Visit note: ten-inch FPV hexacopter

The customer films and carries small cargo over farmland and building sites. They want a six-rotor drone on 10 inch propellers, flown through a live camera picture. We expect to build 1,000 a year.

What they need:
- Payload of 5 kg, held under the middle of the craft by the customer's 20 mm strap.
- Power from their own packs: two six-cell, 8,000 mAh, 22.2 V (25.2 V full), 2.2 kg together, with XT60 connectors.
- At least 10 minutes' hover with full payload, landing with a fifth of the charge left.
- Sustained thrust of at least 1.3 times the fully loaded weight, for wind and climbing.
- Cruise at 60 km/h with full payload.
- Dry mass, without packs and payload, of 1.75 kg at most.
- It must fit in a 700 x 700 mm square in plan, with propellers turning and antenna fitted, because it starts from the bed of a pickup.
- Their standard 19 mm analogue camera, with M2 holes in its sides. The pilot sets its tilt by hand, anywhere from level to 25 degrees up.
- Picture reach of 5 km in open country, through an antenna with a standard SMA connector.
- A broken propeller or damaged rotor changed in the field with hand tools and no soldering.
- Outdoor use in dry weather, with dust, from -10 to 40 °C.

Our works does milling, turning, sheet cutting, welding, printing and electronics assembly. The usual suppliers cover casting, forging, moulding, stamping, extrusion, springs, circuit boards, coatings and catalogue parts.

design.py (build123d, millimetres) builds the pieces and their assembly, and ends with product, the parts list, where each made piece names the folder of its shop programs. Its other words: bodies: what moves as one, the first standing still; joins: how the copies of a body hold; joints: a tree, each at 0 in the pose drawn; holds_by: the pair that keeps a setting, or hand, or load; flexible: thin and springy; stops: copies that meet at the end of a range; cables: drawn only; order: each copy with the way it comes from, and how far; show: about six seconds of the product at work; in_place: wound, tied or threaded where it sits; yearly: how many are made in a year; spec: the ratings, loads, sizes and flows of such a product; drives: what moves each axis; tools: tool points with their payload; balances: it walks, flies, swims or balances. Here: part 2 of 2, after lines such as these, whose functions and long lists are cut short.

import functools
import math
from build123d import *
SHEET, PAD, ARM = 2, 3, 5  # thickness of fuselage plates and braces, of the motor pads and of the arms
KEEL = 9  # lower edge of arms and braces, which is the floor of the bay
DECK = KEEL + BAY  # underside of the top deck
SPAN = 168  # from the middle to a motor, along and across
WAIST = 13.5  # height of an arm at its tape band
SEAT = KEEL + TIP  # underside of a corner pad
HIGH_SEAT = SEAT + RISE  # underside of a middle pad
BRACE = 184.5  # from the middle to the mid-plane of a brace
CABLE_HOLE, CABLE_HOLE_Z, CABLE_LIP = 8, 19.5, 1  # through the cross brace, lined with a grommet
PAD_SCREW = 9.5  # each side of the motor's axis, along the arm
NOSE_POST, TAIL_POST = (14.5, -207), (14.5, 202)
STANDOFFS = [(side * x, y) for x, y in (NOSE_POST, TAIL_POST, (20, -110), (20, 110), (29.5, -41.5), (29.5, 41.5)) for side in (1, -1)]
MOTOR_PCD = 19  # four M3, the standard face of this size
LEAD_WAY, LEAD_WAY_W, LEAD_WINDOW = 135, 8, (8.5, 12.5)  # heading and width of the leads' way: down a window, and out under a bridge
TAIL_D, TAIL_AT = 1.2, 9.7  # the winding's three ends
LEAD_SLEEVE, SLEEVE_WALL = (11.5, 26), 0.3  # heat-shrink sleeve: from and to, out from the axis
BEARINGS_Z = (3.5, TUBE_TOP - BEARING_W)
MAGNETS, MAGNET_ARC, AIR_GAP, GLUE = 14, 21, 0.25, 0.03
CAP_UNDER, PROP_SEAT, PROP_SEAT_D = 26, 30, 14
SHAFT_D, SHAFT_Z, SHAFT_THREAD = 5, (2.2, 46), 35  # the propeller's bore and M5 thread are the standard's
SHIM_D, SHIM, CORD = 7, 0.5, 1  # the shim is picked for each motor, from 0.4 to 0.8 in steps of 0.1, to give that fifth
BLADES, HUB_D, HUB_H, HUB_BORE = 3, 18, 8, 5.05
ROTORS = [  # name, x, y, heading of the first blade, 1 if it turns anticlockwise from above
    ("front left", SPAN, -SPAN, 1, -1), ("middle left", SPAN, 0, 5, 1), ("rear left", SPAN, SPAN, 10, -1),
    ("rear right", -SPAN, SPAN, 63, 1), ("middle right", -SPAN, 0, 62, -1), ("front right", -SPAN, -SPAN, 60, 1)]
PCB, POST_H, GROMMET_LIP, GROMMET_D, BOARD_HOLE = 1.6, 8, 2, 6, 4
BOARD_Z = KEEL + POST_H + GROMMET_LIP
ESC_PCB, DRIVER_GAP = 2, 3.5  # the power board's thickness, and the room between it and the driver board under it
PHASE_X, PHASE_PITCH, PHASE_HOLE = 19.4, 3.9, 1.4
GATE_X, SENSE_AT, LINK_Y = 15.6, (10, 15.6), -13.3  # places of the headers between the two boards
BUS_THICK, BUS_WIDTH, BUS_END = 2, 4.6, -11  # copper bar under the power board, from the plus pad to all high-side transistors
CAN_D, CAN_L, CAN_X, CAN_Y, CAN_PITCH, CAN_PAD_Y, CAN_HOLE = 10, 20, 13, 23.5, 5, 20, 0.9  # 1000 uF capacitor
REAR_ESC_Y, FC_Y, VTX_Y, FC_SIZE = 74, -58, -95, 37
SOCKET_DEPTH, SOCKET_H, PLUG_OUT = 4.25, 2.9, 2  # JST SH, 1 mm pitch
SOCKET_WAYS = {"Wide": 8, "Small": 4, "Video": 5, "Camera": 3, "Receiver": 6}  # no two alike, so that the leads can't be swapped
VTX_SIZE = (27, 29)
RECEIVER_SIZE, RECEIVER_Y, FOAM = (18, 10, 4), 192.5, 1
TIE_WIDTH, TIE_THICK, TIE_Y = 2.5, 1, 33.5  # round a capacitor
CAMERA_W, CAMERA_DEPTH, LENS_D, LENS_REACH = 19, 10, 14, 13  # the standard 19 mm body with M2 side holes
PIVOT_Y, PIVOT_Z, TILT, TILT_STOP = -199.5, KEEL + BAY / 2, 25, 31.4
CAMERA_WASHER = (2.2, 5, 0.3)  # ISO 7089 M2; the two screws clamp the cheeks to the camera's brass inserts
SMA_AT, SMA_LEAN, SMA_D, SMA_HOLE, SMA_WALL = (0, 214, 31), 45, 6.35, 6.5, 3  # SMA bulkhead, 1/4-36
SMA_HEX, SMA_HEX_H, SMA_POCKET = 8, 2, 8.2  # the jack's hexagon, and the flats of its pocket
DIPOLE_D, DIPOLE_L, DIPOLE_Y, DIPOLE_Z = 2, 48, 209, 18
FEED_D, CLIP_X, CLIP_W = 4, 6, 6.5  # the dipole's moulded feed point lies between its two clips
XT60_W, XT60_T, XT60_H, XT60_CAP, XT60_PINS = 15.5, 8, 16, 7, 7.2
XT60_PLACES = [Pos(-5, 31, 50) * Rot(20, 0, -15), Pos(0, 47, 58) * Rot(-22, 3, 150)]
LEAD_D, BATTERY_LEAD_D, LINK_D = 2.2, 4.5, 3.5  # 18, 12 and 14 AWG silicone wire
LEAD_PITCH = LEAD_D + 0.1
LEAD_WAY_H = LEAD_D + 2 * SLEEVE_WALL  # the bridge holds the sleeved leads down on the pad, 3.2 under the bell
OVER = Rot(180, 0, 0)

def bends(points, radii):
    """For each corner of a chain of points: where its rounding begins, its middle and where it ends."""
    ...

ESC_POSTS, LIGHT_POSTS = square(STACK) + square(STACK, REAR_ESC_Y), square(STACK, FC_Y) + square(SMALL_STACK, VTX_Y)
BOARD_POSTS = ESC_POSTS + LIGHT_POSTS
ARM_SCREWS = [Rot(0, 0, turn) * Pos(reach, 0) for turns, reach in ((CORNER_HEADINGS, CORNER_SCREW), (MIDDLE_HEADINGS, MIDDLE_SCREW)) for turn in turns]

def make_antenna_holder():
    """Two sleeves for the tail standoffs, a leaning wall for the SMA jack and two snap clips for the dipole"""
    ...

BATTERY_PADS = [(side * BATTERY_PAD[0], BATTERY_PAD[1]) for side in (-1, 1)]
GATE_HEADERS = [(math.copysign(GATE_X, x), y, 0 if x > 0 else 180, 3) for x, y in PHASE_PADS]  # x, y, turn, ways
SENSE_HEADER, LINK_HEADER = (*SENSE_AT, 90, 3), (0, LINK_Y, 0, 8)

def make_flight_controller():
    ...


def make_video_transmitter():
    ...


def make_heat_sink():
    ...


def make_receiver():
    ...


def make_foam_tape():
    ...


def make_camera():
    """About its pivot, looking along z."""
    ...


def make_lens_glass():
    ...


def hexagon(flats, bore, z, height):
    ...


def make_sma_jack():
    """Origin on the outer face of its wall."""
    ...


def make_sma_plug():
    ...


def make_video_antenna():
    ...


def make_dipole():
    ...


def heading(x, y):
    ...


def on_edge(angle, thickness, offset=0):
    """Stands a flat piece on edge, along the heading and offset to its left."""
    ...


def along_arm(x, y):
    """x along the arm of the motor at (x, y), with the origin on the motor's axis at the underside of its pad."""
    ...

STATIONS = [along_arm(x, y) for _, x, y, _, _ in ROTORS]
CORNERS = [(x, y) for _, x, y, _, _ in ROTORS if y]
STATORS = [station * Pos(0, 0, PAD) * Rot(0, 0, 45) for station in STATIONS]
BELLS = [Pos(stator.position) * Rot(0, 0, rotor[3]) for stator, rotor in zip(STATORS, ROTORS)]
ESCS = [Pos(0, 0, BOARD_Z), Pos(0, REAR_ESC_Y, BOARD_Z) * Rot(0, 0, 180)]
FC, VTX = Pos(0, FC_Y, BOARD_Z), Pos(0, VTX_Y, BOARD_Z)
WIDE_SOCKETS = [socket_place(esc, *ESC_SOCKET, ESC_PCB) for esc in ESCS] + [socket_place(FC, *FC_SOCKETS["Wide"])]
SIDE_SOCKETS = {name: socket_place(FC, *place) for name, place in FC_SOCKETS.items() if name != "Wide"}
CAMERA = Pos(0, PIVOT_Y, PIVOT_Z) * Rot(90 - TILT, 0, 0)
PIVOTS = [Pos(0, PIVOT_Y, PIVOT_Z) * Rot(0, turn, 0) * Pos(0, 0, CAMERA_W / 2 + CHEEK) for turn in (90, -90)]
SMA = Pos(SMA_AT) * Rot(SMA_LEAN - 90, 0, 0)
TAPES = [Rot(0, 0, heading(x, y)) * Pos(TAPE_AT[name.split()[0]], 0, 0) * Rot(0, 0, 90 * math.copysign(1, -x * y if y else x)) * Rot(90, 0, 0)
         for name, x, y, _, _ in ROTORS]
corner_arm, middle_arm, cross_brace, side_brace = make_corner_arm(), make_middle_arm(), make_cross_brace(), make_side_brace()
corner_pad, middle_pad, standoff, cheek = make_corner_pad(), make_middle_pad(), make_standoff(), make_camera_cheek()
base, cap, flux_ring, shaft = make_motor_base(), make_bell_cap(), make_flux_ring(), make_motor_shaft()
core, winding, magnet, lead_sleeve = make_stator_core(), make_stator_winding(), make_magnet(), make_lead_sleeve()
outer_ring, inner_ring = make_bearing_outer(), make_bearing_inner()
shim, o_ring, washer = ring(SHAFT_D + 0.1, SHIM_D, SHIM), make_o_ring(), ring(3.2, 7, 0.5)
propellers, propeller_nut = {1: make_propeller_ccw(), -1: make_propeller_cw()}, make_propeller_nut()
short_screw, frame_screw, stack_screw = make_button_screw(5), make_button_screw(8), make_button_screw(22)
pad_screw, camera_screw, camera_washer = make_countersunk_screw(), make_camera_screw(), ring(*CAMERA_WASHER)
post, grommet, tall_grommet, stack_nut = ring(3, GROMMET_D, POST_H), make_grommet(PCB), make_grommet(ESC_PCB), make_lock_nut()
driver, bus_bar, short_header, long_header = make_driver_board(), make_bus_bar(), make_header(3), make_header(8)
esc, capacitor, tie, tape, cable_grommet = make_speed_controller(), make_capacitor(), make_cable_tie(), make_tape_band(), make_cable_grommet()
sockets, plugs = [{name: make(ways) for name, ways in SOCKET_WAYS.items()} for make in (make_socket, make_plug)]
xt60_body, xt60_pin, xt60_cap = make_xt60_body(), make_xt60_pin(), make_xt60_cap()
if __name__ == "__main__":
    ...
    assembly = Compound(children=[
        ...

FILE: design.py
        *[on_edge(angle, SHEET, -BRACE) * side_brace for angle in (90, 270)],  # Side brace
        *[along_arm(x, y) * Rot(0, 0, -45) * corner_pad for x, y in CORNERS],  # Corner pad
        *[along_arm(x, 0) * middle_pad for x in (SPAN, -SPAN)],  # Middle pad
        *[at * Pos(k * PAD_SCREW, 0, PAD) * pad_screw for at in STATIONS for k in (-1, 1)],  # Pad screw
        *[at * Pos(0, 0, KEEL - SHEET) * OVER * frame_screw for at in ARM_SCREWS],  # Arm screw
        *[Pos(x, y, KEEL) * standoff for x, y in STANDOFFS],  # Standoff
        *[Pos(x, y, KEEL - SHEET) * OVER * frame_screw for x, y in STANDOFFS],  # Frame screw
        *[Pos(x, y, DECK + SHEET) * frame_screw for x, y in STANDOFFS],  # Frame screw
        *[at * base for at in STATORS],  # Motor base
        *[at * core for at in STATORS],  # Stator core
        *[at * winding for at in STATORS],  # Stator winding
        *[at * Rot(0, 0, LEAD_WAY) * lead_sleeve for at in STATORS],  # Lead sleeve
        *[at * Pos(0, 0, z) * outer_ring for at in STATORS for z in BEARINGS_Z],  # Bearing outer ring
        *[at * Pos(0, 0, z) * inner_ring for at in BELLS for z in BEARINGS_Z],  # Bearing inner ring
        *[at * Rot(0, 0, 90 * k) * Pos(MOTOR_PCD / 2, 0, -PAD) * OVER * frame_screw for at in STATORS for k in range(4)],  # Motor screw
        *[at * cap for at in BELLS],  # Bell cap
        *[at * flux_ring for at in BELLS],  # Flux ring
        *[at * Rot(0, 0, 360 * k / MAGNETS) * magnet for at in BELLS for k in range(MAGNETS)],  # Magnet
        *[at * shaft for at in BELLS],  # Motor shaft
        *[at * Pos(0, 0, BEARINGS_Z[0] - SHIM) * shim for at in BELLS],  # Shaft shim
        *[at * Pos(0, 0, (SHAFT_Z[0] + BEARINGS_Z[0] - SHIM) / 2) * o_ring for at in BELLS],  # Preload O-ring
        *[at * Pos(0, 0, SHAFT_Z[0] - 0.5) * washer for at in BELLS],  # Shaft washer
        *[at * Pos(0, 0, SHAFT_Z[0] - 0.5) * OVER * short_screw for at in BELLS],  # Shaft screw
        *[at * Pos(0, 0, PROP_SEAT) * propellers[1] for at, rotor in zip(BELLS, ROTORS) if rotor[4] > 0],  # Propeller CCW
        *[at * Pos(0, 0, PROP_SEAT) * propellers[-1] for at, rotor in zip(BELLS, ROTORS) if rotor[4] < 0],  # Propeller CW
        *[at * Pos(0, 0, PROP_SEAT + HUB_H) * propeller_nut for at in BELLS],  # Propeller nut
        *[at * tape for at in TAPES],  # Tape band
        *[Pos(0, y, CABLE_HOLE_Z) * Rot(90, 0, 0) * cable_grommet for y in (-BRACE, BRACE)],  # Cable grommet
        *[Pos(x, y, KEEL - SHEET) * OVER * stack_screw for x, y in BOARD_POSTS],  # Stack screw
        *[Pos(x, y, KEEL) * post for x, y in BOARD_POSTS],  # Stack spacer
        *[Pos(x, y, BOARD_Z) * tall_grommet for x, y in ESC_POSTS],  # Tall grommet
        *[Pos(x, y, BOARD_Z) * grommet for x, y in LIGHT_POSTS],  # Grommet
        *[Pos(x, y, BOARD_Z + ESC_PCB + GROMMET_LIP) * stack_nut for x, y in ESC_POSTS],  # Stack nut
        *[Pos(x, y, BOARD_Z + PCB + GROMMET_LIP) * stack_nut for x, y in LIGHT_POSTS],  # Stack nut
        *[at * esc for at in ESCS],  # Speed controller
        *[at * Pos(0, 0, -BUS_THICK) * bus_bar for at in ESCS],  # Bus bar
        *[at * Pos(0, 0, -DRIVER_GAP - PCB) * driver for at in ESCS],  # Driver board
        *[at * Pos(x, y) * Rot(0, 0, turn) * short_header for at in ESCS for x, y, turn, _ in (*GATE_HEADERS, SENSE_HEADER)],  # Short header
        *[at * Pos(0, LINK_Y) * long_header for at in ESCS],  # Long header
        *[at * capacitor for at in ESCS],  # Capacitor
        *[at * Pos(CAN_X, TIE_Y, KEEL + CAN_D / 2 - BOARD_Z) * Rot(90, 0, 0) * tie for at in ESCS],  # Cable tie
        ESCS[0] * Pos(0, 0, ESC_PCB) * make_heat_sink(),  # Heat sink-1
        FC * make_flight_controller(),  # Flight controller-1
        VTX * make_video_transmitter(),  # Video transmitter-1
        *[at * sockets["Wide"] for at in WIDE_SOCKETS],  # Wide socket
        *[at * plugs["Wide"] for at in WIDE_SOCKETS],  # Wide plug
        SIDE_SOCKETS["Small"] * sockets["Small"],  # Small socket-1
        SIDE_SOCKETS["Small"] * plugs["Small"],  # Small plug-1
        SIDE_SOCKETS["Video"] * sockets["Video"],  # Video socket-1
        SIDE_SOCKETS["Video"] * plugs["Video"],  # Video plug-1
        SIDE_SOCKETS["Camera"] * sockets["Camera"],  # Camera socket-1
        SIDE_SOCKETS["Camera"] * plugs["Camera"],  # Camera plug-1
        SIDE_SOCKETS["Receiver"] * sockets["Receiver"],  # Receiver socket-1
        SIDE_SOCKETS["Receiver"] * plugs["Receiver"],  # Receiver plug-1
        *[at * xt60_body for at in XT60_PLACES],  # Battery plug
        *[at * Pos(k * XT60_PINS / 2, 0, 0) * xt60_pin for at in XT60_PLACES for k in (-1, 1)],  # Battery plug pin
        *[at * xt60_cap for at in XT60_PLACES],  # Battery plug cap
        Pos(0, RECEIVER_Y, KEEL) * make_foam_tape(),  # Foam tape-1
        Pos(0, RECEIVER_Y, KEEL + FOAM) * make_receiver(),  # Receiver-1
        *[Pos(0, NOSE_POST[1], PIVOT_Z) * Rot(0, turn, 0) * Pos(NOSE_POST[0], 0, 0) * cheek for turn in (0, 180)],  # Camera cheek
        *[at * camera_washer for at in PIVOTS],  # Camera washer
        *[at * Pos(0, 0, CAMERA_WASHER[2]) * camera_screw for at in PIVOTS],  # Camera screw
        CAMERA * make_camera(),  # Camera-1
        CAMERA * make_lens_glass(),  # Camera lens-1
        Pos(0, TAIL_POST[1], KEEL) * make_antenna_holder(),  # Antenna holder-1
        SMA * make_sma_jack(),  # SMA jack-1
        SMA * hexagon(SMA_HEX, SMA_D, 0, 2),  # SMA nut-1
        SMA * make_sma_plug(),  # Antenna plug-1
        SMA * make_video_antenna(),  # Video antenna-1
        Pos(0, DIPOLE_Y, DIPOLE_Z) * Rot(0, 90, 0) * make_dipole(),  # Receiver antenna-1
    ])


# ================================================================ wiring
def way(points, d):
    """A cable's points and directions along straight runs that are joined by bends of just over three diameters."""
    points = [Vector(p) for p in points]
    through = [(points[0], points[1] - points[0])]
    for k, (start, middle, end) in list(enumerate(bends(points, [0] + [3.3 * d] * (len(points) - 2) + [0])))[1:-1]:
        through += [(start, points[k] - points[k - 1]), (end, points[k + 1] - points[k])]
    through.append((points[-1], points[-1] - points[-2]))
    return [["frame", [round(v, 2) for v in point], [round(v, 3) for v in direction.normalized()]] for point, direction in through]


def cable(points, d, colour, ends_on="frame"):
    through = way(points, d)
    through[-1][0] = ends_on
    return {"d": d, "finish": f"{colour} rubber", "through": through}


def spot(place, x=0, y=0, z=0):
    return (place * Pos(x, y, z)).position


def motor_leads(name, x, y):
    """Three leads from the winding's ends through the sleeve, then one above the other along the arm's flank, and in to their pads; laid out for +x and mirrored."""
    reach, turn, flank = math.hypot(x, y), Rot(0, 0, heading(abs(x), y)), ARM / 2 + LEAD_D / 2 + 0.1
    sleeved = (SEAT if y else HIGH_SEAT) + PAD + LEAD_WAY_H / 2
    pad_z, leads = BOARD_Z + ESC_PCB + LEAD_D / 2, []
    for k in range(3):
        fan, drop = (k - 1) * LEAD_PITCH, k * LEAD_PITCH
        taped = KEEL + WAIST - LEAD_PITCH / 2 - drop
        on_arm = [(reach - TAIL_AT - TAIL_D / 2, fan, sleeved), (reach - LEAD_SLEEVE[1] - 3, fan, sleeved)]
        if y:
            pad_y, fore = (k + 0.5) * PHASE_PITCH, -math.copysign(1, y)
            on_arm += [(175, flank + 1.7 * k, 24 - 1.6 * k), (142, flank, taped), (100, flank, taped), (42, flank, 27 - drop)]
            inward = [(25 - k / 2, -fore * (pad_y + 6), 25 - 1.5 * k), (PHASE_X, -fore * pad_y, pad_z)]
        else:
            pad_y, fore = REAR_ESC_Y - (k + 0.5) * PHASE_PITCH, 1
            on_arm += [(106, flank + 1.7 * k, HIGH_SEAT + 1 - 1.6 * k), (75, flank, taped), (56, flank, taped)]
            inward = [(40, 7, 30 - drop), (21.3, 21, 32.4 - drop), (21.3, pad_y - 14, 31 - drop), (PHASE_X, pad_y, pad_z)]
        points = [tuple(spot(turn, along, fore * across, z)) for along, across, z in on_arm] + inward
        leads.append(cable([(math.copysign(px, x), py, pz) for px, py, pz in points], LEAD_D, "black"))
    return leads


def battery_leads():
    (hub, rear), (first, second), leads = ESCS, XT60_PLACES, []
    for (x, y), pin, colour in zip(BATTERY_PADS, (-XT60_PINS / 2, XT60_PINS / 2), ("#e2452b", "black")):
        leads.append(cable([spot(hub, x, y, ESC_PCB), spot(first, pin, 0, -8), spot(first, pin, 0, XT60_CAP - 3)], BATTERY_LEAD_D, colour))
        start = spot(rear, x, y, ESC_PCB + BATTERY_LEAD_D / 2)
        rise = [start + Vector(0, -15, up) for up in (0, 20)]  # through the deck's window
        leads.append(cable([start, *rise, spot(second, pin, 0, -4), spot(second, pin, 0, XT60_CAP - 3)], BATTERY_LEAD_D, colour))
        a, b = spot(hub, x, y, -LINK_D / 2), spot(rear, x, y, -LINK_D / 2)
        leads.append(cable([a, (a + b) / 2 - Vector(0, 0, LINK_D + 0.8), b] if x > 0 else [a, b], LINK_D, colour))
    return leads


def harnesses():
    back = lambda socket, x=0, out=0: spot(socket, x, -PLUG_OUT - out, SOCKET_H / 2)
    aside = lambda t, *points: [Vector(point) + Vector(-0.6, 0, 0.6) * t for point in points]  # one wire's place in a loom
    (hub, rear, to_hub), (to_rear, to_video, to_camera, to_receiver) = WIDE_SOCKETS, SIDE_SOCKETS.values()
    first = {name: (1 - ways) / 2 for name, ways in SOCKET_WAYS.items()}  # place of pin 1; spare ways lie at the other end
    colours = ["red", "black", "yellow", "green", "blue", "white", "orange", "grey"]
    wires = [cable([back(hub, k - 3.5), back(to_hub, 3.5 - k)], 0.8, colour) for k, colour in enumerate(colours)]
    hole, edge = CABLE_HOLE_Z, 20.6
    for k, (colour, pin) in enumerate((("black", 2), ("orange", 7), ("green", 4), ("blue", 5))):  # ground, current, second and third throttle
        t = k - 1.5
        wires.append(cable([back(to_rear, t), back(to_rear, t, 5.5 + t), *aside(t, (-24.5, -40, 18), (-edge, -29, 13), (-edge, 92, 13), (-12, 106, 19)),
                            back(rear, pin - 4.5, 8), back(rear, pin - 4.5)], 0.8, colour))
    for k, colour in enumerate(("red", "black", "white", "yellow")):
        t, top = k - 1.5, KEEL + FOAM + RECEIVER_SIZE[2]
        wires.append(cable([back(to_receiver, first["Receiver"] + k), back(to_receiver, first["Receiver"] + k, 5.5 - t),
                            *aside(t, (24.5, -40, 18), (edge, -29, 11), (edge, 95, 11), (9, 112, 11), (1, 170, hole + 1), (1, RECEIVER_Y, hole + 1)),
                            (1 - 0.6 * t, RECEIVER_Y + t, top)], 0.8, colour))
    for k, colour in enumerate(("red", "black", "yellow", "green")):
        t = k - 1.5
        wires.append(cable([back(to_video, first["Video"] + k), back(to_video, first["Video"] + k, 7 - t), (t - 27, VTX_Y - 2 - t, 21.5),
                            (1.5 - VTX_SIZE[0] / 2, VTX_Y - 2 + t, BOARD_Z + PCB + 0.4)], 0.8, colour))
    for k, colour in enumerate(("red", "black", "yellow")):
        t = k - 1
        wires.append(cable([back(to_camera, t), back(to_camera, t, 4.5 - t), (t - 22, -73, 28), (t - 8, -82, 30.5), (t + 9, -116, 29), (t + 9, -150, 21), (t, -174, hole),
                            (t, -189, hole), spot(CAMERA, t, 0, -CAMERA_DEPTH / 2)], 0.8, colour, "camera"))
    mmcx = spot(VTX, -VTX_SIZE[0] / 2, 3, -1.8)
    wires.append(cable([mmcx, (-edge, mmcx.Y, mmcx.Z), (-edge, -70, 10.1), (-edge, 95, 10.1), (-9, 112, 10.1), (-1.5, 170, hole - 1), (-1.5, 188, hole - 1),
                        spot(SMA, 0, 0, -19), spot(SMA, 0, 0, -11)], 1.8, "#b08d57"))
    wires.append(cable([(-5, RECEIVER_Y + RECEIVER_SIZE[1] / 2, KEEL + 3), (-5, 203, KEEL + 3), (0, DIPOLE_Y - FEED_D / 2, DIPOLE_Z)], 1.1, "black"))
    return wires


# ================================================================ the product
def copies(name, first, count=1):
    return [f"{name}-{first + k}" for k in range(count)]


def thread(male, d, pitch, start, end):
    """A thread between two points, or along z between two heights."""
    point = lambda p: list(p) if isinstance(p, tuple) else [0, 0, p]
    return {"male": male, "d": d, "pitch": pitch, "from": point(start), "to": point(end)}


def put(names, towards=None, travel=30):
    step = {"put": [names] if isinstance(names, str) else names}
    return step if towards is None else {**step, "from": [round(v, 4) for v in towards], "travel": travel}


def propeller_of(n):
    hand = ROTORS[n - 1][4]
    return f"Propeller {'CCW' if hand > 0 else 'CW'}-{sum(rotor[4] == hand for rotor in ROTORS[:n])}"


def magnets_of(n):
    return copies("Magnet", MAGNETS * (n - 1) + 1, MAGNETS)


def rotor_body(n):
    parts = ["Bell cap", "Flux ring", "Motor shaft", "Shaft shim", "Preload O-ring", "Shaft washer", "Shaft screw", "Propeller nut"]
    return [f"{part}-{n}" for part in parts] + magnets_of(n) + copies("Bearing inner ring", 2 * n - 1, 2) + [propeller_of(n)]


def motor_joins(n):
    bonded = [[f"Motor shaft-{n}", f"Bell cap-{n}"], [f"Bell cap-{n}", f"Flux ring-{n}"],
              *[[name, f"Motor base-{n}"] for name in copies("Bearing outer ring", 2 * n - 1, 2)]]
    return [[f"Stator core-{n}", f"Motor base-{n}", "glue"],
            [f"Lead sleeve-{n}", f"Motor base-{n}", "glue"],  # epoxy in the window fixes it and insulates the three solder joints
            *[[*pair, how] for pair in bonded for how in ("press", "glue")],  # pressed in with retaining compound
            [f"Shaft screw-{n}", f"Motor shaft-{n}", "glue"],  # thread locker
            *[[name, f"Flux ring-{n}", "glue"] for name in magnets_of(n)]]


ABOVE, BELOW = (0, 0, 1), (0, 0, -1)


def motor_order(n):
    """Once its glue has set, each bell is balanced to 0.2 g mm (G6.3) with epoxy putty in the ring's skirt, under the magnets."""
    bearing = lambda k: [f"Bearing outer ring-{k}", f"Bearing inner ring-{k}"]
    return [{"group": f"bell {n}", "steps": [put(f"Bell cap-{n}"), put(f"Motor shaft-{n}", BELOW), put(f"Flux ring-{n}", BELOW), put(magnets_of(n), BELOW)]},
            {"group": f"motor {n}", "steps": [
                put(f"Motor base-{n}"), put(bearing(2 * n - 1), BELOW, 15), put(bearing(2 * n), ABOVE, 15),
                put([f"Stator core-{n}", f"Stator winding-{n}"], ABOVE), put(f"Lead sleeve-{n}", facing(STATIONS[n - 1], x=-1), 10), put(f"@bell {n}", ABOVE),
                *[put(f"{part}-{n}", BELOW, 12) for part in ("Shaft shim", "Preload O-ring", "Shaft washer", "Shaft screw")]]},
            put(f"@motor {n}", ABOVE), put(copies("Motor screw", 4 * n - 3, 4), BELOW, 20)]


def facing(place, x=0, y=0, z=0):
    return spot(place, x, y, z) - place.position


def board_order(n, board, extras):
    """A board is fitted with its grommets and parts, and goes on its four screws."""
    grommets = copies("Tall grommet", 4 * n - 3, 4) if n <= 2 else copies("Grommet", 4 * n - 11, 4)
    return [{"group": f"board {n}", "steps": [put(board), *extras, put(grommets, ABOVE, 10)]},
            put(f"@board {n}", ABOVE, 40), put(copies("Stack nut", 4 * n - 3, 4), ABOVE, 20)]


def headers_of(n):
    count = len(GATE_HEADERS) + 1
    return copies("Short header", count * (n - 1) + 1, count) + [f"Long header-{n}"]


def battery_plug(n):
    return [f"Battery plug-{n}", f"Battery plug cap-{n}", *copies("Battery plug pin", 2 * n - 1, 2)]


SIX = range(1, 7)
# At 45 N a rotor the arms' tabs load the deck to 120 MPa, a quarter of its yield; a corner arm takes 40 MPa and bends 1 mm.
FRAME = {"material": "aluminium 7075-T6", "finish": "#2a323c anodised"}
PRINTED = {"material": "PA12", "finish": "#4a4c52 plastic"}
NYLON = {"material": "PA6-GF30", "finish": "#39424e plastic"}
ANODISED = {"material": "aluminium 7075-T6", "finish": "black anodised"}
STATOR = "wound stator of a frameless brushless motor 3115, 12 slots, 900 KV, 25.2 V, 60 A"
XT60 = "XT60H battery plug, male, 60 A"
FPV_CAMERA = "analogue FPV camera 19 x 19, 1500 TVL, 5 V 0.6 W"
ANTENNA = "video antenna 5.8 GHz, 150 mm, with SMA plug"
SMA_PITCH = 25.4 / 36
BLACK_STEEL = {"finish": "blackened steel"}
WHITE_NYLON = {"material": "PA6", "finish": "white plastic"}
FC_SOCKET_COPIES = ["Wide socket-3", *[f"{name} socket-1" for name in SIDE_SOCKETS]]
PLUGGED = [("Wide", n, at) for n, at in enumerate(WIDE_SOCKETS, 1)] + [(name, 1, at) for name, at in SIDE_SOCKETS.items()]

product = {
    "name": "10 inch six-rotor FPV drone",
    "yearly": 1000,
    "pieces": {
        "Bottom plate": {"folder": "bottom_plate", **FRAME},
        "Top deck": {"folder": "top_deck", **FRAME},
        "Corner arm": {"folder": "corner_arm", **FRAME},
        "Middle arm": {"folder": "middle_arm", **FRAME},
        "Cross brace": {"folder": "cross_brace", **FRAME},
        "Side brace": {"folder": "side_brace", **FRAME},
        "Corner pad": {"folder": "corner_pad", **FRAME},
        "Middle pad": {"folder": "middle_pad", **FRAME},
        "Standoff": {"folder": "standoff", "material": "aluminium 6061-T6", "finish": "black anodised"},
        "Camera cheek": {"folder": "camera_cheek", **PRINTED},
        "Antenna holder": {"folder": "antenna_holder", **PRINTED},
        "Motor base": {"folder": "motor_base", **ANODISED},
        "Bell cap": {"folder": "bell_cap", **ANODISED},
        "Flux ring": {"folder": "flux_ring", "material": "mild steel S235", "finish": "#565c66 paint"},
        "Motor shaft": {"folder": "motor_shaft", "material": "stainless steel 420", "finish": "stainless steel"},
        "Propeller CCW": {"folder": "propeller_ccw", **NYLON},
        "Propeller CW": {"folder": "propeller_cw", **NYLON},
        "Speed controller": {"folder": "speed_controller", "material": "FR4", "finish": "#22344a plastic"},
        "Bus bar": {"folder": "bus_bar", "material": "copper", "finish": "tin"},
        "Driver board": {"folder": "driver_board", "material": "FR4", "finish": "#15181c plastic"},
        "Flight controller": {"folder": "flight_controller", "material": "FR4", "finish": "#15181c plastic"},
        "Stator core": {"bought": STATOR, "material": "silicon steel", "finish": "#2f3d33 paint", "grams": 35},
        "Stator winding": {"bought": STATOR, "material": "copper", "finish": "copper", "grams": 19},
        "Magnet": {"bought": "arc magnet N52H, 15 x 6 x 1.1, for a brushless motor's rotor", "material": "neodymium", "finish": "nickel", "grams": 0.75},
        "Bearing outer ring": {"bought": "BEARING 685"},
        "Bearing inner ring": {"bought": "BEARING 685"},
        "Shaft shim": {"bought": "shim ring 5 x 7 x 0.5", "material": "brass", "finish": "brass", "grams": 0.08},
        "Preload O-ring": {"bought": "ORING 5x1"},
        "Shaft washer": {"bought": "ISO7089 M3"},
        "Shaft screw": {"bought": "ISO7380 M3x5"},
        # Motor, frame, arm and pad screws go in with medium thread locker. Each pad's inner screw is tightened first, to 1 N m;
        # its outer one, which clamps the braces, takes 0.5 N m.
        "Arm screw": {"bought": "ISO7380 M3x8", **BLACK_STEEL},
        "Motor screw": {"bought": "ISO7380 M3x8", **BLACK_STEEL},
        "Frame screw": {"bought": "ISO7380 M3x8", **BLACK_STEEL},
        "Stack screw": {"bought": "ISO7380 M3x22", **BLACK_STEEL},
        "Pad screw": {"bought": "ISO10642 M3x8", **BLACK_STEEL},
        "Camera screw": {"bought": "ISO4762 M2x6 with nylon thread lock patch", **BLACK_STEEL},
        "Camera washer": {"bought": "ISO7089 M2", **BLACK_STEEL},
        "Stack nut": {"bought": "ISO10511 M3", **BLACK_STEEL},
        "Propeller nut": {"bought": "flanged nylon-insert lock nut DIN 6926 M5", "material": "steel", "finish": "#e4e6e8 paint", "grams": 2, "threads": [thread(False, 5, 0.8, 0, 7.1)]},
        "Stack spacer": {"bought": "aluminium round spacer M3 x 8, threaded, outside 6", "material": "aluminium", "finish": "black anodised", "grams": 0.48,
                         "threads": [thread(False, 3, 0.5, 0, POST_H)]},
        "Grommet": {"bought": "damping grommet M3 for a 4 mm hole in a 1.6 mm board", "material": "silicone", "finish": "#d9862c rubber", "grams": 0.11},
        "Tall grommet": {"bought": "damping grommet M3 for a 4 mm hole in a 2 mm board", "material": "silicone", "finish": "#d9862c rubber", "grams": 0.12},
        "Cable grommet": {"bought": "open grommet, bore 6, for an 8 mm hole in a 2 mm panel", "material": "rubber", "finish": "black rubber", "grams": 0.2},
        "Short header": {"bought": "board spacer pin header, 1.27 mm pitch, 3 ways, 1 A", "material": "brass", "finish": "black plastic", "grams": 0.07},
        "Long header": {"bought": "board spacer pin header, 1.27 mm pitch, 8 ways, 1 A", "material": "brass", "finish": "black plastic", "grams": 0.18},
        "Lead sleeve": {"bought": "heat-shrink sleeve 6.4, polyolefin, adhesive-lined", "material": "polyolefin", "finish": "black rubber", "grams": 0.1},
        "Tape band": {"bought": "cloth harness tape, 10 mm", "material": "fabric", "finish": "#30343b rubber", "grams": 0.15},
        "Cable tie": {"bought": "cable tie 2.5 x 100, nylon, 80 N", "material": "PA6", "finish": "black plastic", "grams": 0.2, "flexible": True},
        "Heat sink": {"bought": "finned heat sink 22 x 22 x 10, with insulating thermal tape", "material": "aluminium", "finish": "black anodised", "grams": 6},
        "Foam tape": {"bought": "double-sided foam tape, 1 mm", "material": "foam", "finish": "black rubber", "grams": 0.05},
        "Capacitor": {"bought": "low-ESR electrolytic capacitor 1000 uF 35 V, 10 x 20", "material": "aluminium", "finish": "black plastic", "grams": 3},
        **{f"{name} socket": {"bought": f"JST SH socket, {ways} ways, side entry, 1 A", **WHITE_NYLON, "grams": round(0.05 + ways / 80, 2)}
           for name, ways in SOCKET_WAYS.items()},
        **{f"{name} plug": {"bought": f"JST SH plug, {ways} ways, 1 A", **WHITE_NYLON, "grams": round(0.02 + ways / 100, 2)} for name, ways in SOCKET_WAYS.items()},
        "Battery plug": {"bought": XT60, "material": "PA6", "finish": "#f6dc4a plastic", "grams": 1.5},
        "Battery plug pin": {"bought": XT60, "material": "brass", "finish": "gold", "grams": 1.2},
        "Battery plug cap": {"bought": XT60, "material": "PA6", "finish": "#62646b plastic", "grams": 0.6},
        "Video transmitter": {"bought": "video transmitter 4.9 to 6.1 GHz, 2.5 W output, 9 V 0.9 A, with heat sink", "material": "aluminium", "finish": "#3b3f47 paint", "grams": 11},
        "Receiver": {"bought": "radio control receiver 2.4 GHz, 5 V 0.3 W, sleeved", "material": "PVC", "finish": "black plastic", "grams": 1.5},
        "Receiver antenna": {"bought": "dipole antenna 2.4 GHz", "material": "PVC", "finish": "black plastic", "grams": 0.6},
        "Camera": {"bought": FPV_CAMERA, "material": "ABS", "finish": "#1b1c20 plastic", "grams": 7,
                   "threads": [thread(False, 2, 0.4, (side * CAMERA_W / 2, 0, 0), (side * (CAMERA_W / 2 - 4), 0, 0)) for side in (1, -1)]},
        "Camera lens": {"bought": FPV_CAMERA, "material": "glass", "finish": "#454660 paint", "grams": 0.1},
        "SMA jack": {"bought": "SMA bulkhead jack on a coaxial lead", "material": "brass", "finish": "gold", "grams": 3, "threads": [thread(True, SMA_D, SMA_PITCH, -SMA_WALL, 8)]},
        "SMA nut": {"bought": "SMA panel nut 1/4-36", "material": "brass", "finish": "gold", "grams": 0.4, "threads": [thread(False, SMA_D, SMA_PITCH, 0, 2)]},
        "Antenna plug": {"bought": ANTENNA, "material": "brass", "finish": "gold", "grams": 3, "threads": [thread(False, SMA_D, SMA_PITCH, 3, 8)]},
        "Video antenna": {"bought": ANTENNA, "material": "PVC", "finish": "#2c3644 plastic", "grams": 8},
    },
    "bodies": {"frame": ["Bottom plate-1"], **{f"{rotor[0]} rotor": rotor_body(n) for n, rotor in enumerate(ROTORS, 1)},
               "camera": ["Camera-1", "Camera lens-1", *copies("Camera screw", 1, 2)]},
    "joins": [
        *[join for n in SIX for join in motor_joins(n)],
        *[[f"Tape band-{n}", name, "tie"] for n, name in enumerate(["Corner arm-1", "Middle arm-1", "Corner arm-2", "Corner arm-3", "Middle arm-2", "Corner arm-4"], 1)],
        *[[f"{part}-{n}", f"Speed controller-{n}", "solder"] for part in ("Bus bar", "Capacitor", "Wide socket") for n in (1, 2)],
        *[[name, f"{board}-{n}", "solder"] for n in (1, 2) for name in headers_of(n) for board in ("Speed controller", "Driver board")],
        *[[f"Cable tie-{n}", f"Capacitor-{n}", "tie"] for n in (1, 2)],
        *[[name, "Flight controller-1", "solder"] for name in FC_SOCKET_COPIES],
        *[[f"{name} plug-{n}", f"{name} socket-{n}", "press"] for name, n, _ in PLUGGED],  # friction lock
        ["Heat sink-1", "Speed controller-1", "glue"],  # thermal tape
        ["Foam tape-1", "Bottom plate-1", "glue"], ["Receiver-1", "Foam tape-1", "glue"], ["Receiver antenna-1", "Antenna holder-1", "snap"]],
    "joints": [
        *[{"name": name, "type": "hinge", "on": "frame", "moves": f"{name} rotor", "at": list(at.position), "axis": [0, 0, hand]}
          for (name, _, _, _, hand), at in zip(ROTORS, STATORS)],
        {"name": "camera tilt", "type": "hinge", "on": "frame", "moves": "camera", "at": [0, PIVOT_Y, PIVOT_Z], "axis": [-1, 0, 0],
         "range": [-TILT_STOP - TILT, TILT_STOP - TILT], "holds_by": ["Camera-1", "Camera cheek-1"]}],
    "stops": [{"joint": "camera tilt", "at": TILT_STOP - TILT, "between": ["Camera-1", "Top deck-1"]},
              {"joint": "camera tilt", "at": -TILT_STOP - TILT, "between": ["Camera-1", "Bottom plate-1"]}],
    # 900 rpm/V gives 0.0106 N m/A: 0.45 N m at 42 A, and 0.64 N m at the controller's 60 A; 14,000 rpm under load.
    "drives": [{"joint": rotor[0], "by": [f"Stator core-{n}", magnets_of(n)[0]], "rated": 0.45, "peak": 0.64, "speed": 84000, "brake": False}
               for n, rotor in enumerate(ROTORS, 1)],
    "tools": [{"on": "Bottom plate-1", "at": [0, 0, KEEL - SHEET], "payload_kg": 5}],
    "balances": True,

    # Rails:
    #   pack, 22.2 V (25.2 V full): two 6S batteries in parallel, each on an XT60 plug and 12 AWG leads to one speed controller;
    #     two 14 AWG links join the controllers' pads and carry a sixth of the whole; a bus bar takes plus on to the transistors.
    #     68 A hovering with full payload. There is no fuse, which would drop the craft: the flight controller reads both shunts and the
    #     pack's voltage, warns of a flat pack, and holds the sum of the six motors to what the two plugs bear:
    #       120 A for good (60 A a plug; 126 N of thrust, 1.45 times the loaded weight);
    #       250 A for 4 s (all six at their rating; the leads warm 30 K); 360 A for 2 s (all six at their peak; 30 K).
    #     Within that sum any motor may take its 42 A, or 60 A for 2 s (its 18 AWG leads warm 50 K), to hold the attitude.
    #   3.3 V, 0.1 A: a converter on each driver board, for its four processors; pack, signals and gate drive reach it through the headers.
    #   9 V, 1 A: a converter on the flight controller, for the video transmitter.
    #   5 V, 0.5 A: a converter on the flight controller, or its USB socket, each through a diode; for camera, receiver and the 3.3 V
    #     regulator of its own chips. A TVS array at the USB socket clamps its data lines and its 5 V.
    # Loads:
    #   corner motors: the hub controller's four channels; middle motors: two channels of the rear controller; three 18 AWG leads each.
    #     Rotor position comes from comparators on the back EMF of the same leads, and braking is electrical.
    #     A thermistor on each controller reaches its four processors through the sense header.
    #   hub controller: eight wires to the flight controller (pack, ground, four throttles, current, telemetry); rear controller: four (ground, current, two throttles).
    #   camera: 5 V, ground, video. Video transmitter: 9 V, ground, video, a line for its settings, and coax to the SMA jack.
    #   receiver: four wires (5 V, ground, two serial lines), and coax to the dipole. Gyro and barometer are on the flight controller.
    #   Stop: the radio's disarm switch or loss of signal cuts all throttles; pulling both plugs isolates the craft.
    "cables": [*[lead for name, x, y, _, _ in ROTORS for lead in motor_leads(name, x, y)], *battery_leads(), *harnesses()],
    "order": [
        put("Bottom plate-1"),
        put(copies("Standoff", 1, 12), ABOVE), put(copies("Frame screw", 1, 12), BELOW, 15),
        put(copies("Stack screw", 1, 16), BELOW, 25), put(copies("Stack spacer", 1, 16), ABOVE, 20),
        put(copies("Corner arm", 1, 4) + copies("Middle arm", 1, 2), ABOVE, 40), put(copies("Arm screw", 1, 6), BELOW, 15),
        *[{"group": f"brace {n}", "steps": [put(f"Cross brace-{n}"), put(f"Cable grommet-{n}", (0, 1, 0), 10)]} for n in (1, 2)],
        put(["@brace 1", "@brace 2"], ABOVE, 40), put("Side brace-1", (1, 0, 0), 15), put("Side brace-2", (-1, 0, 0), 15),
        put(copies("Corner pad", 1, 4) + copies("Middle pad", 1, 2), ABOVE, 15), put(copies("Pad screw", 1, 12), ABOVE, 15),
        *[step for n in SIX for step in motor_order(n)],
        *[step for n in (1, 2) for step in board_order(n, f"Speed controller-{n}", [
            put(f"Wide socket-{n}", ABOVE, 10), put([f"Bus bar-{n}", *headers_of(n)], BELOW, 10), put(f"Driver board-{n}", BELOW, 10), put(f"Capacitor-{n}", BELOW, 15)])],
        put("Heat sink-1", ABOVE, 30),
        {"put": copies("Cable tie", 1, 2), "in_place": "tied"},
        *board_order(3, "Flight controller-1", [put(FC_SOCKET_COPIES, ABOVE, 10)]),
        *board_order(4, "Video transmitter-1", []),
        *[put(f"{name} plug-{n}", facing(at, y=-1), 5) for name, n, at in PLUGGED],
        {"put": copies("Tape band", 1, 6), "in_place": "wound"},
        put("Foam tape-1", ABOVE), put("Receiver-1", ABOVE),
        {"group": "nose", "steps": [put(["Camera-1", "Camera lens-1"]), put("Camera cheek-1", (1, 0, 0), 10), put("Camera cheek-2", (-1, 0, 0), 10),
                                    *[put(f"Camera {part}-{n}", (side, 0, 0), 15) for part in ("washer", "screw") for n, side in ((1, 1), (2, -1))]]},
        put("@nose", ABOVE, 35),
        {"group": "tail", "steps": [put("Antenna holder-1"), put("SMA jack-1", facing(SMA, z=-1), 20), put("SMA nut-1", facing(SMA, z=1), 15),
                                    put("Receiver antenna-1", BELOW, 12)]},
        put("@tail", ABOVE, 35),
        put("Top deck-1", ABOVE, 15), put(copies("Frame screw", 13, 12), ABOVE, 15),
        put(battery_plug(1), ABOVE), put(battery_plug(2), ABOVE),  # soldered on with their boards, and now drawn up through the deck's window
        put(["Antenna plug-1", "Video antenna-1"], facing(SMA, z=1), 15),
        put([propeller_of(n) for n in SIX if ROTORS[n - 1][2]], ABOVE, 20), put([propeller_of(n) for n in SIX if not ROTORS[n - 1][2]], ABOVE, 20),
        put(copies("Propeller nut", 1, 6), ABOVE, 15)],
    "show": [
        {"move": {"camera tilt": -40}, "seconds": 0.7},
        {"move": {"camera tilt": 0, **{rotor[0]: 240 for rotor in ROTORS}}, "seconds": 1},
        {"move": {rotor[0]: 1440 for rotor in ROTORS}, "seconds": 1.7, "steady": True},
        {"move": {name: 2640 + 240 * y // SPAN for name, _, y, _, _ in ROTORS}, "seconds": 1.4, "steady": True},
        {"move": {name: 3960 + 240 * y // SPAN + 240 * hand for name, _, y, _, hand in ROTORS}, "seconds": 1.4, "steady": True}],
    # A rotor gives 39 N of thrust at 60 A, and 45 N at full throttle on a full pack.
    "spec": {"grams": 1400, "volts": 22.2, "mates": [["Motor base-1", f"PCD {MOTOR_PCD}"]],
             "loads": [{"on": f"Motor base-{n}", "newtons": 45, "way": [0, 0, 1], "at": list(STATORS[n - 1].position)} for n in (1, 2)]},
}
